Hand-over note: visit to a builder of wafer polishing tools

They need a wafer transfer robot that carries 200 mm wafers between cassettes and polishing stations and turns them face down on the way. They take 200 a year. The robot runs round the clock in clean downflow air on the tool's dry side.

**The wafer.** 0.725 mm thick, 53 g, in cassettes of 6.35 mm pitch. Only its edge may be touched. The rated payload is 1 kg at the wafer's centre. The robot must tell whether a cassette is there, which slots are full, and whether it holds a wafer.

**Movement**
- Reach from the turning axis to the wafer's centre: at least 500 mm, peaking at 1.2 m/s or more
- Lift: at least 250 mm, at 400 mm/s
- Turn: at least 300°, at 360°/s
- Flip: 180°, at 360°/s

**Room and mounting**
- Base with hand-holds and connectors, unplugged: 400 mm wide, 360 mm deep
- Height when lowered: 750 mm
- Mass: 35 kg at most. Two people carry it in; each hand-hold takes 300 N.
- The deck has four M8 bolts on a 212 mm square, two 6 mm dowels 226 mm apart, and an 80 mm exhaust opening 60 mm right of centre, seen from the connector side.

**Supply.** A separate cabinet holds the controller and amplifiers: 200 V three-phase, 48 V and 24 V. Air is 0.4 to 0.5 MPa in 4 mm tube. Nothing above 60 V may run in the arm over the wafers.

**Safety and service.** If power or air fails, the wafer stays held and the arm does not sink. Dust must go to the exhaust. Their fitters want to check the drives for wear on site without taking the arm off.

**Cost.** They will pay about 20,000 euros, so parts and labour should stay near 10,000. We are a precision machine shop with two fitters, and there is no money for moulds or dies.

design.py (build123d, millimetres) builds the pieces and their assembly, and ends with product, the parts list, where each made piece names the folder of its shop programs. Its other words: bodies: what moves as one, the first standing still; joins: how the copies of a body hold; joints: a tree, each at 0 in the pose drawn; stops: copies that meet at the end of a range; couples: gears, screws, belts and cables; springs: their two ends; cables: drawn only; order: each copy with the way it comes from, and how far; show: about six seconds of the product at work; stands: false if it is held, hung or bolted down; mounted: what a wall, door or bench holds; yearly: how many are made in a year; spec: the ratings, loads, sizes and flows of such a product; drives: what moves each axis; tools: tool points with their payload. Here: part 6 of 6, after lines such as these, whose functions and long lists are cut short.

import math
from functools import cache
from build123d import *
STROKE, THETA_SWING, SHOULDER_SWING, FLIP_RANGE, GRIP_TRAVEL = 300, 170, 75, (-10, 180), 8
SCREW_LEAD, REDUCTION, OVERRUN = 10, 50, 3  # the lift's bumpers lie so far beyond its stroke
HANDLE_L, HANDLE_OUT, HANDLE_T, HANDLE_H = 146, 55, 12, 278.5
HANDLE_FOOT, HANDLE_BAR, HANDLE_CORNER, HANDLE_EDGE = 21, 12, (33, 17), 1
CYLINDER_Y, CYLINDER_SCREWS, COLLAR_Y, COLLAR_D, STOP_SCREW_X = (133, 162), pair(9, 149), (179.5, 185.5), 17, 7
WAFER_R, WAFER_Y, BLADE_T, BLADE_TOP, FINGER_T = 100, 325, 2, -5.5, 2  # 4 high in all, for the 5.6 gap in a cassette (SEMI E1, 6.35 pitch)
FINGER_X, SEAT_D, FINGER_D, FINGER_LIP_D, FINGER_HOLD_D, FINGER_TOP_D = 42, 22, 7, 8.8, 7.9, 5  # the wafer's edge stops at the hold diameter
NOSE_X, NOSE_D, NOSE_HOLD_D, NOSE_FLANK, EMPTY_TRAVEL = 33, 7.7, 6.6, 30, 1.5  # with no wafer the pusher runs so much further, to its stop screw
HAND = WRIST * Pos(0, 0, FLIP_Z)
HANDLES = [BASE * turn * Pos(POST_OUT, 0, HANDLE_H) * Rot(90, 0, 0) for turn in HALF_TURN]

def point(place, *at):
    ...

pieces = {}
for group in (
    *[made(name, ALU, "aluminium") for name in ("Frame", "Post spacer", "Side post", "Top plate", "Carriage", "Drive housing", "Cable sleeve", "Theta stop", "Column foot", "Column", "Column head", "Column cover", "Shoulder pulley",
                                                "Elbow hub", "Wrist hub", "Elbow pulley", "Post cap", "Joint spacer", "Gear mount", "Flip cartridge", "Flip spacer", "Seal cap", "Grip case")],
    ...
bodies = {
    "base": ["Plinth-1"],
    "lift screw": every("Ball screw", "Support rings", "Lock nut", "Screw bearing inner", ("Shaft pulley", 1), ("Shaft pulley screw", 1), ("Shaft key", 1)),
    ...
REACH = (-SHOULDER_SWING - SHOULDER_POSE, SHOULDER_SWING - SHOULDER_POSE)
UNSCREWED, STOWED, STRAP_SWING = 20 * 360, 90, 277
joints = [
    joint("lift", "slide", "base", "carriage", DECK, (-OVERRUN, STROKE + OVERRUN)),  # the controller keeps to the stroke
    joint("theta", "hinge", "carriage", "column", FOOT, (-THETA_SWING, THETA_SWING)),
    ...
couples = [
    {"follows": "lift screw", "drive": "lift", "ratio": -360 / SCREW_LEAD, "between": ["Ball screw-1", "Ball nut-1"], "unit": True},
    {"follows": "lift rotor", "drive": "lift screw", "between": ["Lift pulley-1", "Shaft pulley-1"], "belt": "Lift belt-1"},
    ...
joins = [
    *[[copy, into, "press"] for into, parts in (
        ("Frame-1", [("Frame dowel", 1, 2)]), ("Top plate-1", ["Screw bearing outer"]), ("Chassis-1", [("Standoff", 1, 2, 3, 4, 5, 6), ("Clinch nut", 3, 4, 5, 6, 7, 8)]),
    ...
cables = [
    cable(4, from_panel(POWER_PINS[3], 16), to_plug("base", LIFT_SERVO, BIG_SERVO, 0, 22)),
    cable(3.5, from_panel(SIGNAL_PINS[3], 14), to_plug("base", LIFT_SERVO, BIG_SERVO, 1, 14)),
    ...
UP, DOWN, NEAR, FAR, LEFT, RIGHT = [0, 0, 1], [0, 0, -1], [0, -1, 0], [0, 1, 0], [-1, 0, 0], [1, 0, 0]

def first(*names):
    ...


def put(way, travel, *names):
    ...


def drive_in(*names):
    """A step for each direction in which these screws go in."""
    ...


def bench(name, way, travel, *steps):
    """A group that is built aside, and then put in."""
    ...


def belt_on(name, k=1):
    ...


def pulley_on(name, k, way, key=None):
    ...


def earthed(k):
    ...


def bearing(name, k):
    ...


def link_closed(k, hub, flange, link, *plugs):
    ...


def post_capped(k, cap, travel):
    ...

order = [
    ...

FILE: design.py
    *link_closed(2, "Wrist hub", [put(DOWN, 8, "Wrist flange"), *drive_in("Wrist flange screw")], "Upper"), *drive_in(("Hatch screw", 3)),
    *bench("wrist", UP, 20, first("Wrist housing"), put(FAR, 12, ("Flip stop", 1, 2)), put(LEFT, 10, "Junction box"), *drive_in("Junction bolt"), put(RIGHT, 12, "Lead sleeve"), put(NEAR, 45, "Terminal block"), *drive_in("Terminal screw"),
           put(LEFT, 8, "Side cap"), *drive_in("Side cap screw")),
    *drive_in("Wrist screw"), *post_capped(2, "Post cap", 95), put(UP, 80, "Wrist cable guide"), *drive_in("Cup screw"), *earthed(2),
    *bench("flip drive", UP, 80, first("Gearhead", "Gear output"),
           *bench("flip motor", FAR, 20, first("Flip motor", "Flip rotor"), put(NEAR, 15, "Gear input"), *drive_in("Gear input screw")), *drive_in("Flip motor screw"), put(NEAR, 35, "Gear mount"),
           *drive_in("Gearhead screw"), *pulley_on("Shaft pulley", 2, NEAR, ("Shaft key", 2))), *drive_in("Mount screw"),
    *bench("spindle", FAR, 115, first("Flip cartridge"), put(FAR, 100, *bearing("Flip bearing", 1)), put(FAR, 95, "Flip spacer", "Shaft spacer"), put(FAR, 15, *bearing("Flip bearing", 2)),
           put(FAR, 10, "Seal cap"), put(FAR, 125, "Flip shaft"), put(NEAR, 30, "Flip nut"), put(FAR, 155, "Flip liner")), *drive_in("Cartridge screw"),
    *bench("flip pulley", NEAR, 40, first("Flip pulley"), *drive_in("Flip pulley screw")), belt_on("Flip belt"),
    *bench("hand", FAR, 30, first("Grip case"), put(NEAR, 12, "Flip lug"), put(FAR, 12, ("Rod bush", 1, 2)), put(DOWN, 12, ("Root dowel", 1, 2)), {"put": ["Push rod-1"], "path": [[0, -26, 0], [0, 0, 30]]},
           {"group": "cylinder", "steps": [first("Grip cylinder", "Grip piston"), put(RIGHT, 8, "Speed controller"), put(FAR, 25, "Grip spring")]}, {"put": ["@cylinder"], "path": [[0, -8, 0], [0, 0, 30]]},
           *drive_in("Cylinder screw", "Stop screw"), put(FAR, 25, "Stop nut"),
           *bench("pusher", FAR, 35, first("Pusher"), put(NEAR, 8, "Guide rod"), *drive_in(("Pusher screw", 2))), *drive_in(("Pusher screw", 1)),
           *bench("blade root", DOWN, 25, first("Blade root"), put(UP, 12, ("Blade dowel", 1, 2)),
                  *bench("blade", UP, 8, first("Blade"), put(UP, 8, ("Finger", 1, 2), ("Rest pad", 1, 2)), *drive_in("Finger screw")), *drive_in("Blade screw")),
           *drive_in("Blade levelling screw", "Root screw"), put(UP, 8, "Grip lid"), *drive_in("Grip lid screw")),
    put(UP, 10, "Clamp cap"), *drive_in("Clamp screw"),
    *bench("belt cover", NEAR, 8, first("Belt cover"), put(FAR, 6, "Bracket nut", "Scanner grommet")), put(NEAR, 8, "Junction cover"), put(RIGHT, 8, "Side cover"), put(UP, 8, "Wrist lid"), *drive_in("Belt cover screw", "Junction cover screw", "Side cover screw", "Wrist lid screw"),
    put(UP, 8, "Lid grommet"), put(NEAR, 15, "Gland"),
    *bench("guard", FAR, 10, first("Cord guard"), put(NEAR, 8, "Cord horn"), *drive_in("Horn screw"), put(FAR, 10, "Cassette sensor"), *drive_in("Cassette sensor screw")), *drive_in("Guard screw"),
    {"put": ["Cable tie-1"], "in_place": "tied"},
    *bench("sensors", NEAR, 20, first("Sensor bracket"), put(NEAR, 25, "Mapping scanner", "Station sensor"), *drive_in("Scanner screw")), *drive_in("Slot screw", "Bracket screw"),
    *bench("strap", NEAR, 20, first("Shipping strap"), put(FAR, 5, "Strap pad")), *drive_in("Lower strap screw", "Upper strap screw"),
]

WAFER_CENTRE = point(HAND, 0, WAFER_Y, 0)
product = {
    "name": "Wafer transfer robot with flip wrist",
    "yearly": 200,
    "pieces": pieces,
    "bodies": bodies,
    "joins": joins,
    "joints": joints,
    "couples": couples,
    "stops": [{"joint": "lift", "at": -OVERRUN, "between": ["Carriage-1", "Bumper-1"]}, {"joint": "lift", "at": STROKE + OVERRUN, "between": ["Carriage-1", "Bumper-3"]},
              {"joint": "grip", "at": 0, "between": ["Push rod-1", "Stop screw-1"]}, {"joint": "grip", "at": -GRIP_TRAVEL, "between": ["Grip piston-1", "Grip cylinder-1"]}],
    "springs": [{"copy": "Grip spring-1", "from": ["hand", point(HAND, 0, CYLINDER_Y[1], 0)], "to": ["pusher", point(HAND, 0, COLLAR_Y[0], 0)]}],
    "drives": [
        {"joint": "lift", "by": ["Lift motor-1", "Lift rotor-1"], "rated": 360, "peak": 1080, "speed": 400, "brake": True},
        {"joint": "theta", "by": ["Axis motor-1", "Axis rotor-1"], "rated": 16, "peak": 34, "speed": 360},  # 100:1 in all; the torques are the strain wave unit's
        {"joint": "shoulder", "by": ["Axis motor-2", "Axis rotor-2"], "rated": 16, "peak": 34, "speed": 330},  # 350 N in the arm's belt, and 740 N at the peak, to which the amplifier is held
        {"joint": "flip", "by": ["Flip motor-1", "Flip rotor-1"], "rated": 3, "peak": 5, "speed": 360},  # the peak is what the belt bears; the amplifier is held to it
        {"joint": "grip", "by": ["Grip cylinder-1", "Grip piston-1"], "rated": 40, "peak": 50, "speed": 50},  # air opens it, the spring grips; the speed controller sets the speed
    ],
    "tools": [{"on": "Blade-1", "at": WAFER_CENTRE, "payload_kg": 1}],  # the arm's rating; what goes into a cassette is a 53 g wafer
    "cables": cables,
    "order": order,
    "show": [
        {"move": {"strap screw": UNSCREWED}, "seconds": 0.3},
        {"move": {"strap": STOWED}, "seconds": 0.3},
        {"move": {"strap screw": 0}, "seconds": 0.3},
        {"move": {"lift": 60, "grip": -GRIP_TRAVEL}, "seconds": 0.3},
        {"move": {"shoulder": REACH[1]}, "seconds": 0.7},
        {"move": {"lift": 62.5}, "seconds": 0.2},
        {"move": {"grip": -EMPTY_TRAVEL}, "seconds": 0.2},
        {"move": {"shoulder": -30}, "seconds": 0.8},
        {"move": {"lift": STROKE - 2.5, "theta": -120, "flip": 180}, "seconds": 1.3},
        {"move": {"shoulder": REACH[1]}, "seconds": 0.8},
        {"move": {"grip": -GRIP_TRAVEL}, "seconds": 0.2},
        {"move": {"lift": STROKE}, "seconds": 0.2},
        {"move": {"shoulder": 0}, "seconds": 0.7},
        {"move": {"lift": 0, "theta": 0, "flip": 0, "grip": 0}, "seconds": 1.2},
    ],
    "stands": False,
    "mounted": ["Plinth-1"],
    "spec": {
        "grams": 31000,
        "volts": 200,
        "loads": [*[{"on": f"Handle-{k}", "newtons": 300, "way": UP, "at": point(place, HANDLE_OUT - HANDLE_BAR / 2, 0, 0)} for k, place in enumerate(HANDLES, 1)],
                  {"on": "Blade-1", "newtons": 10, "way": DOWN, "at": point(HAND, FINGER_X, WAFER_Y, BLADE_TOP)}],
    },
}
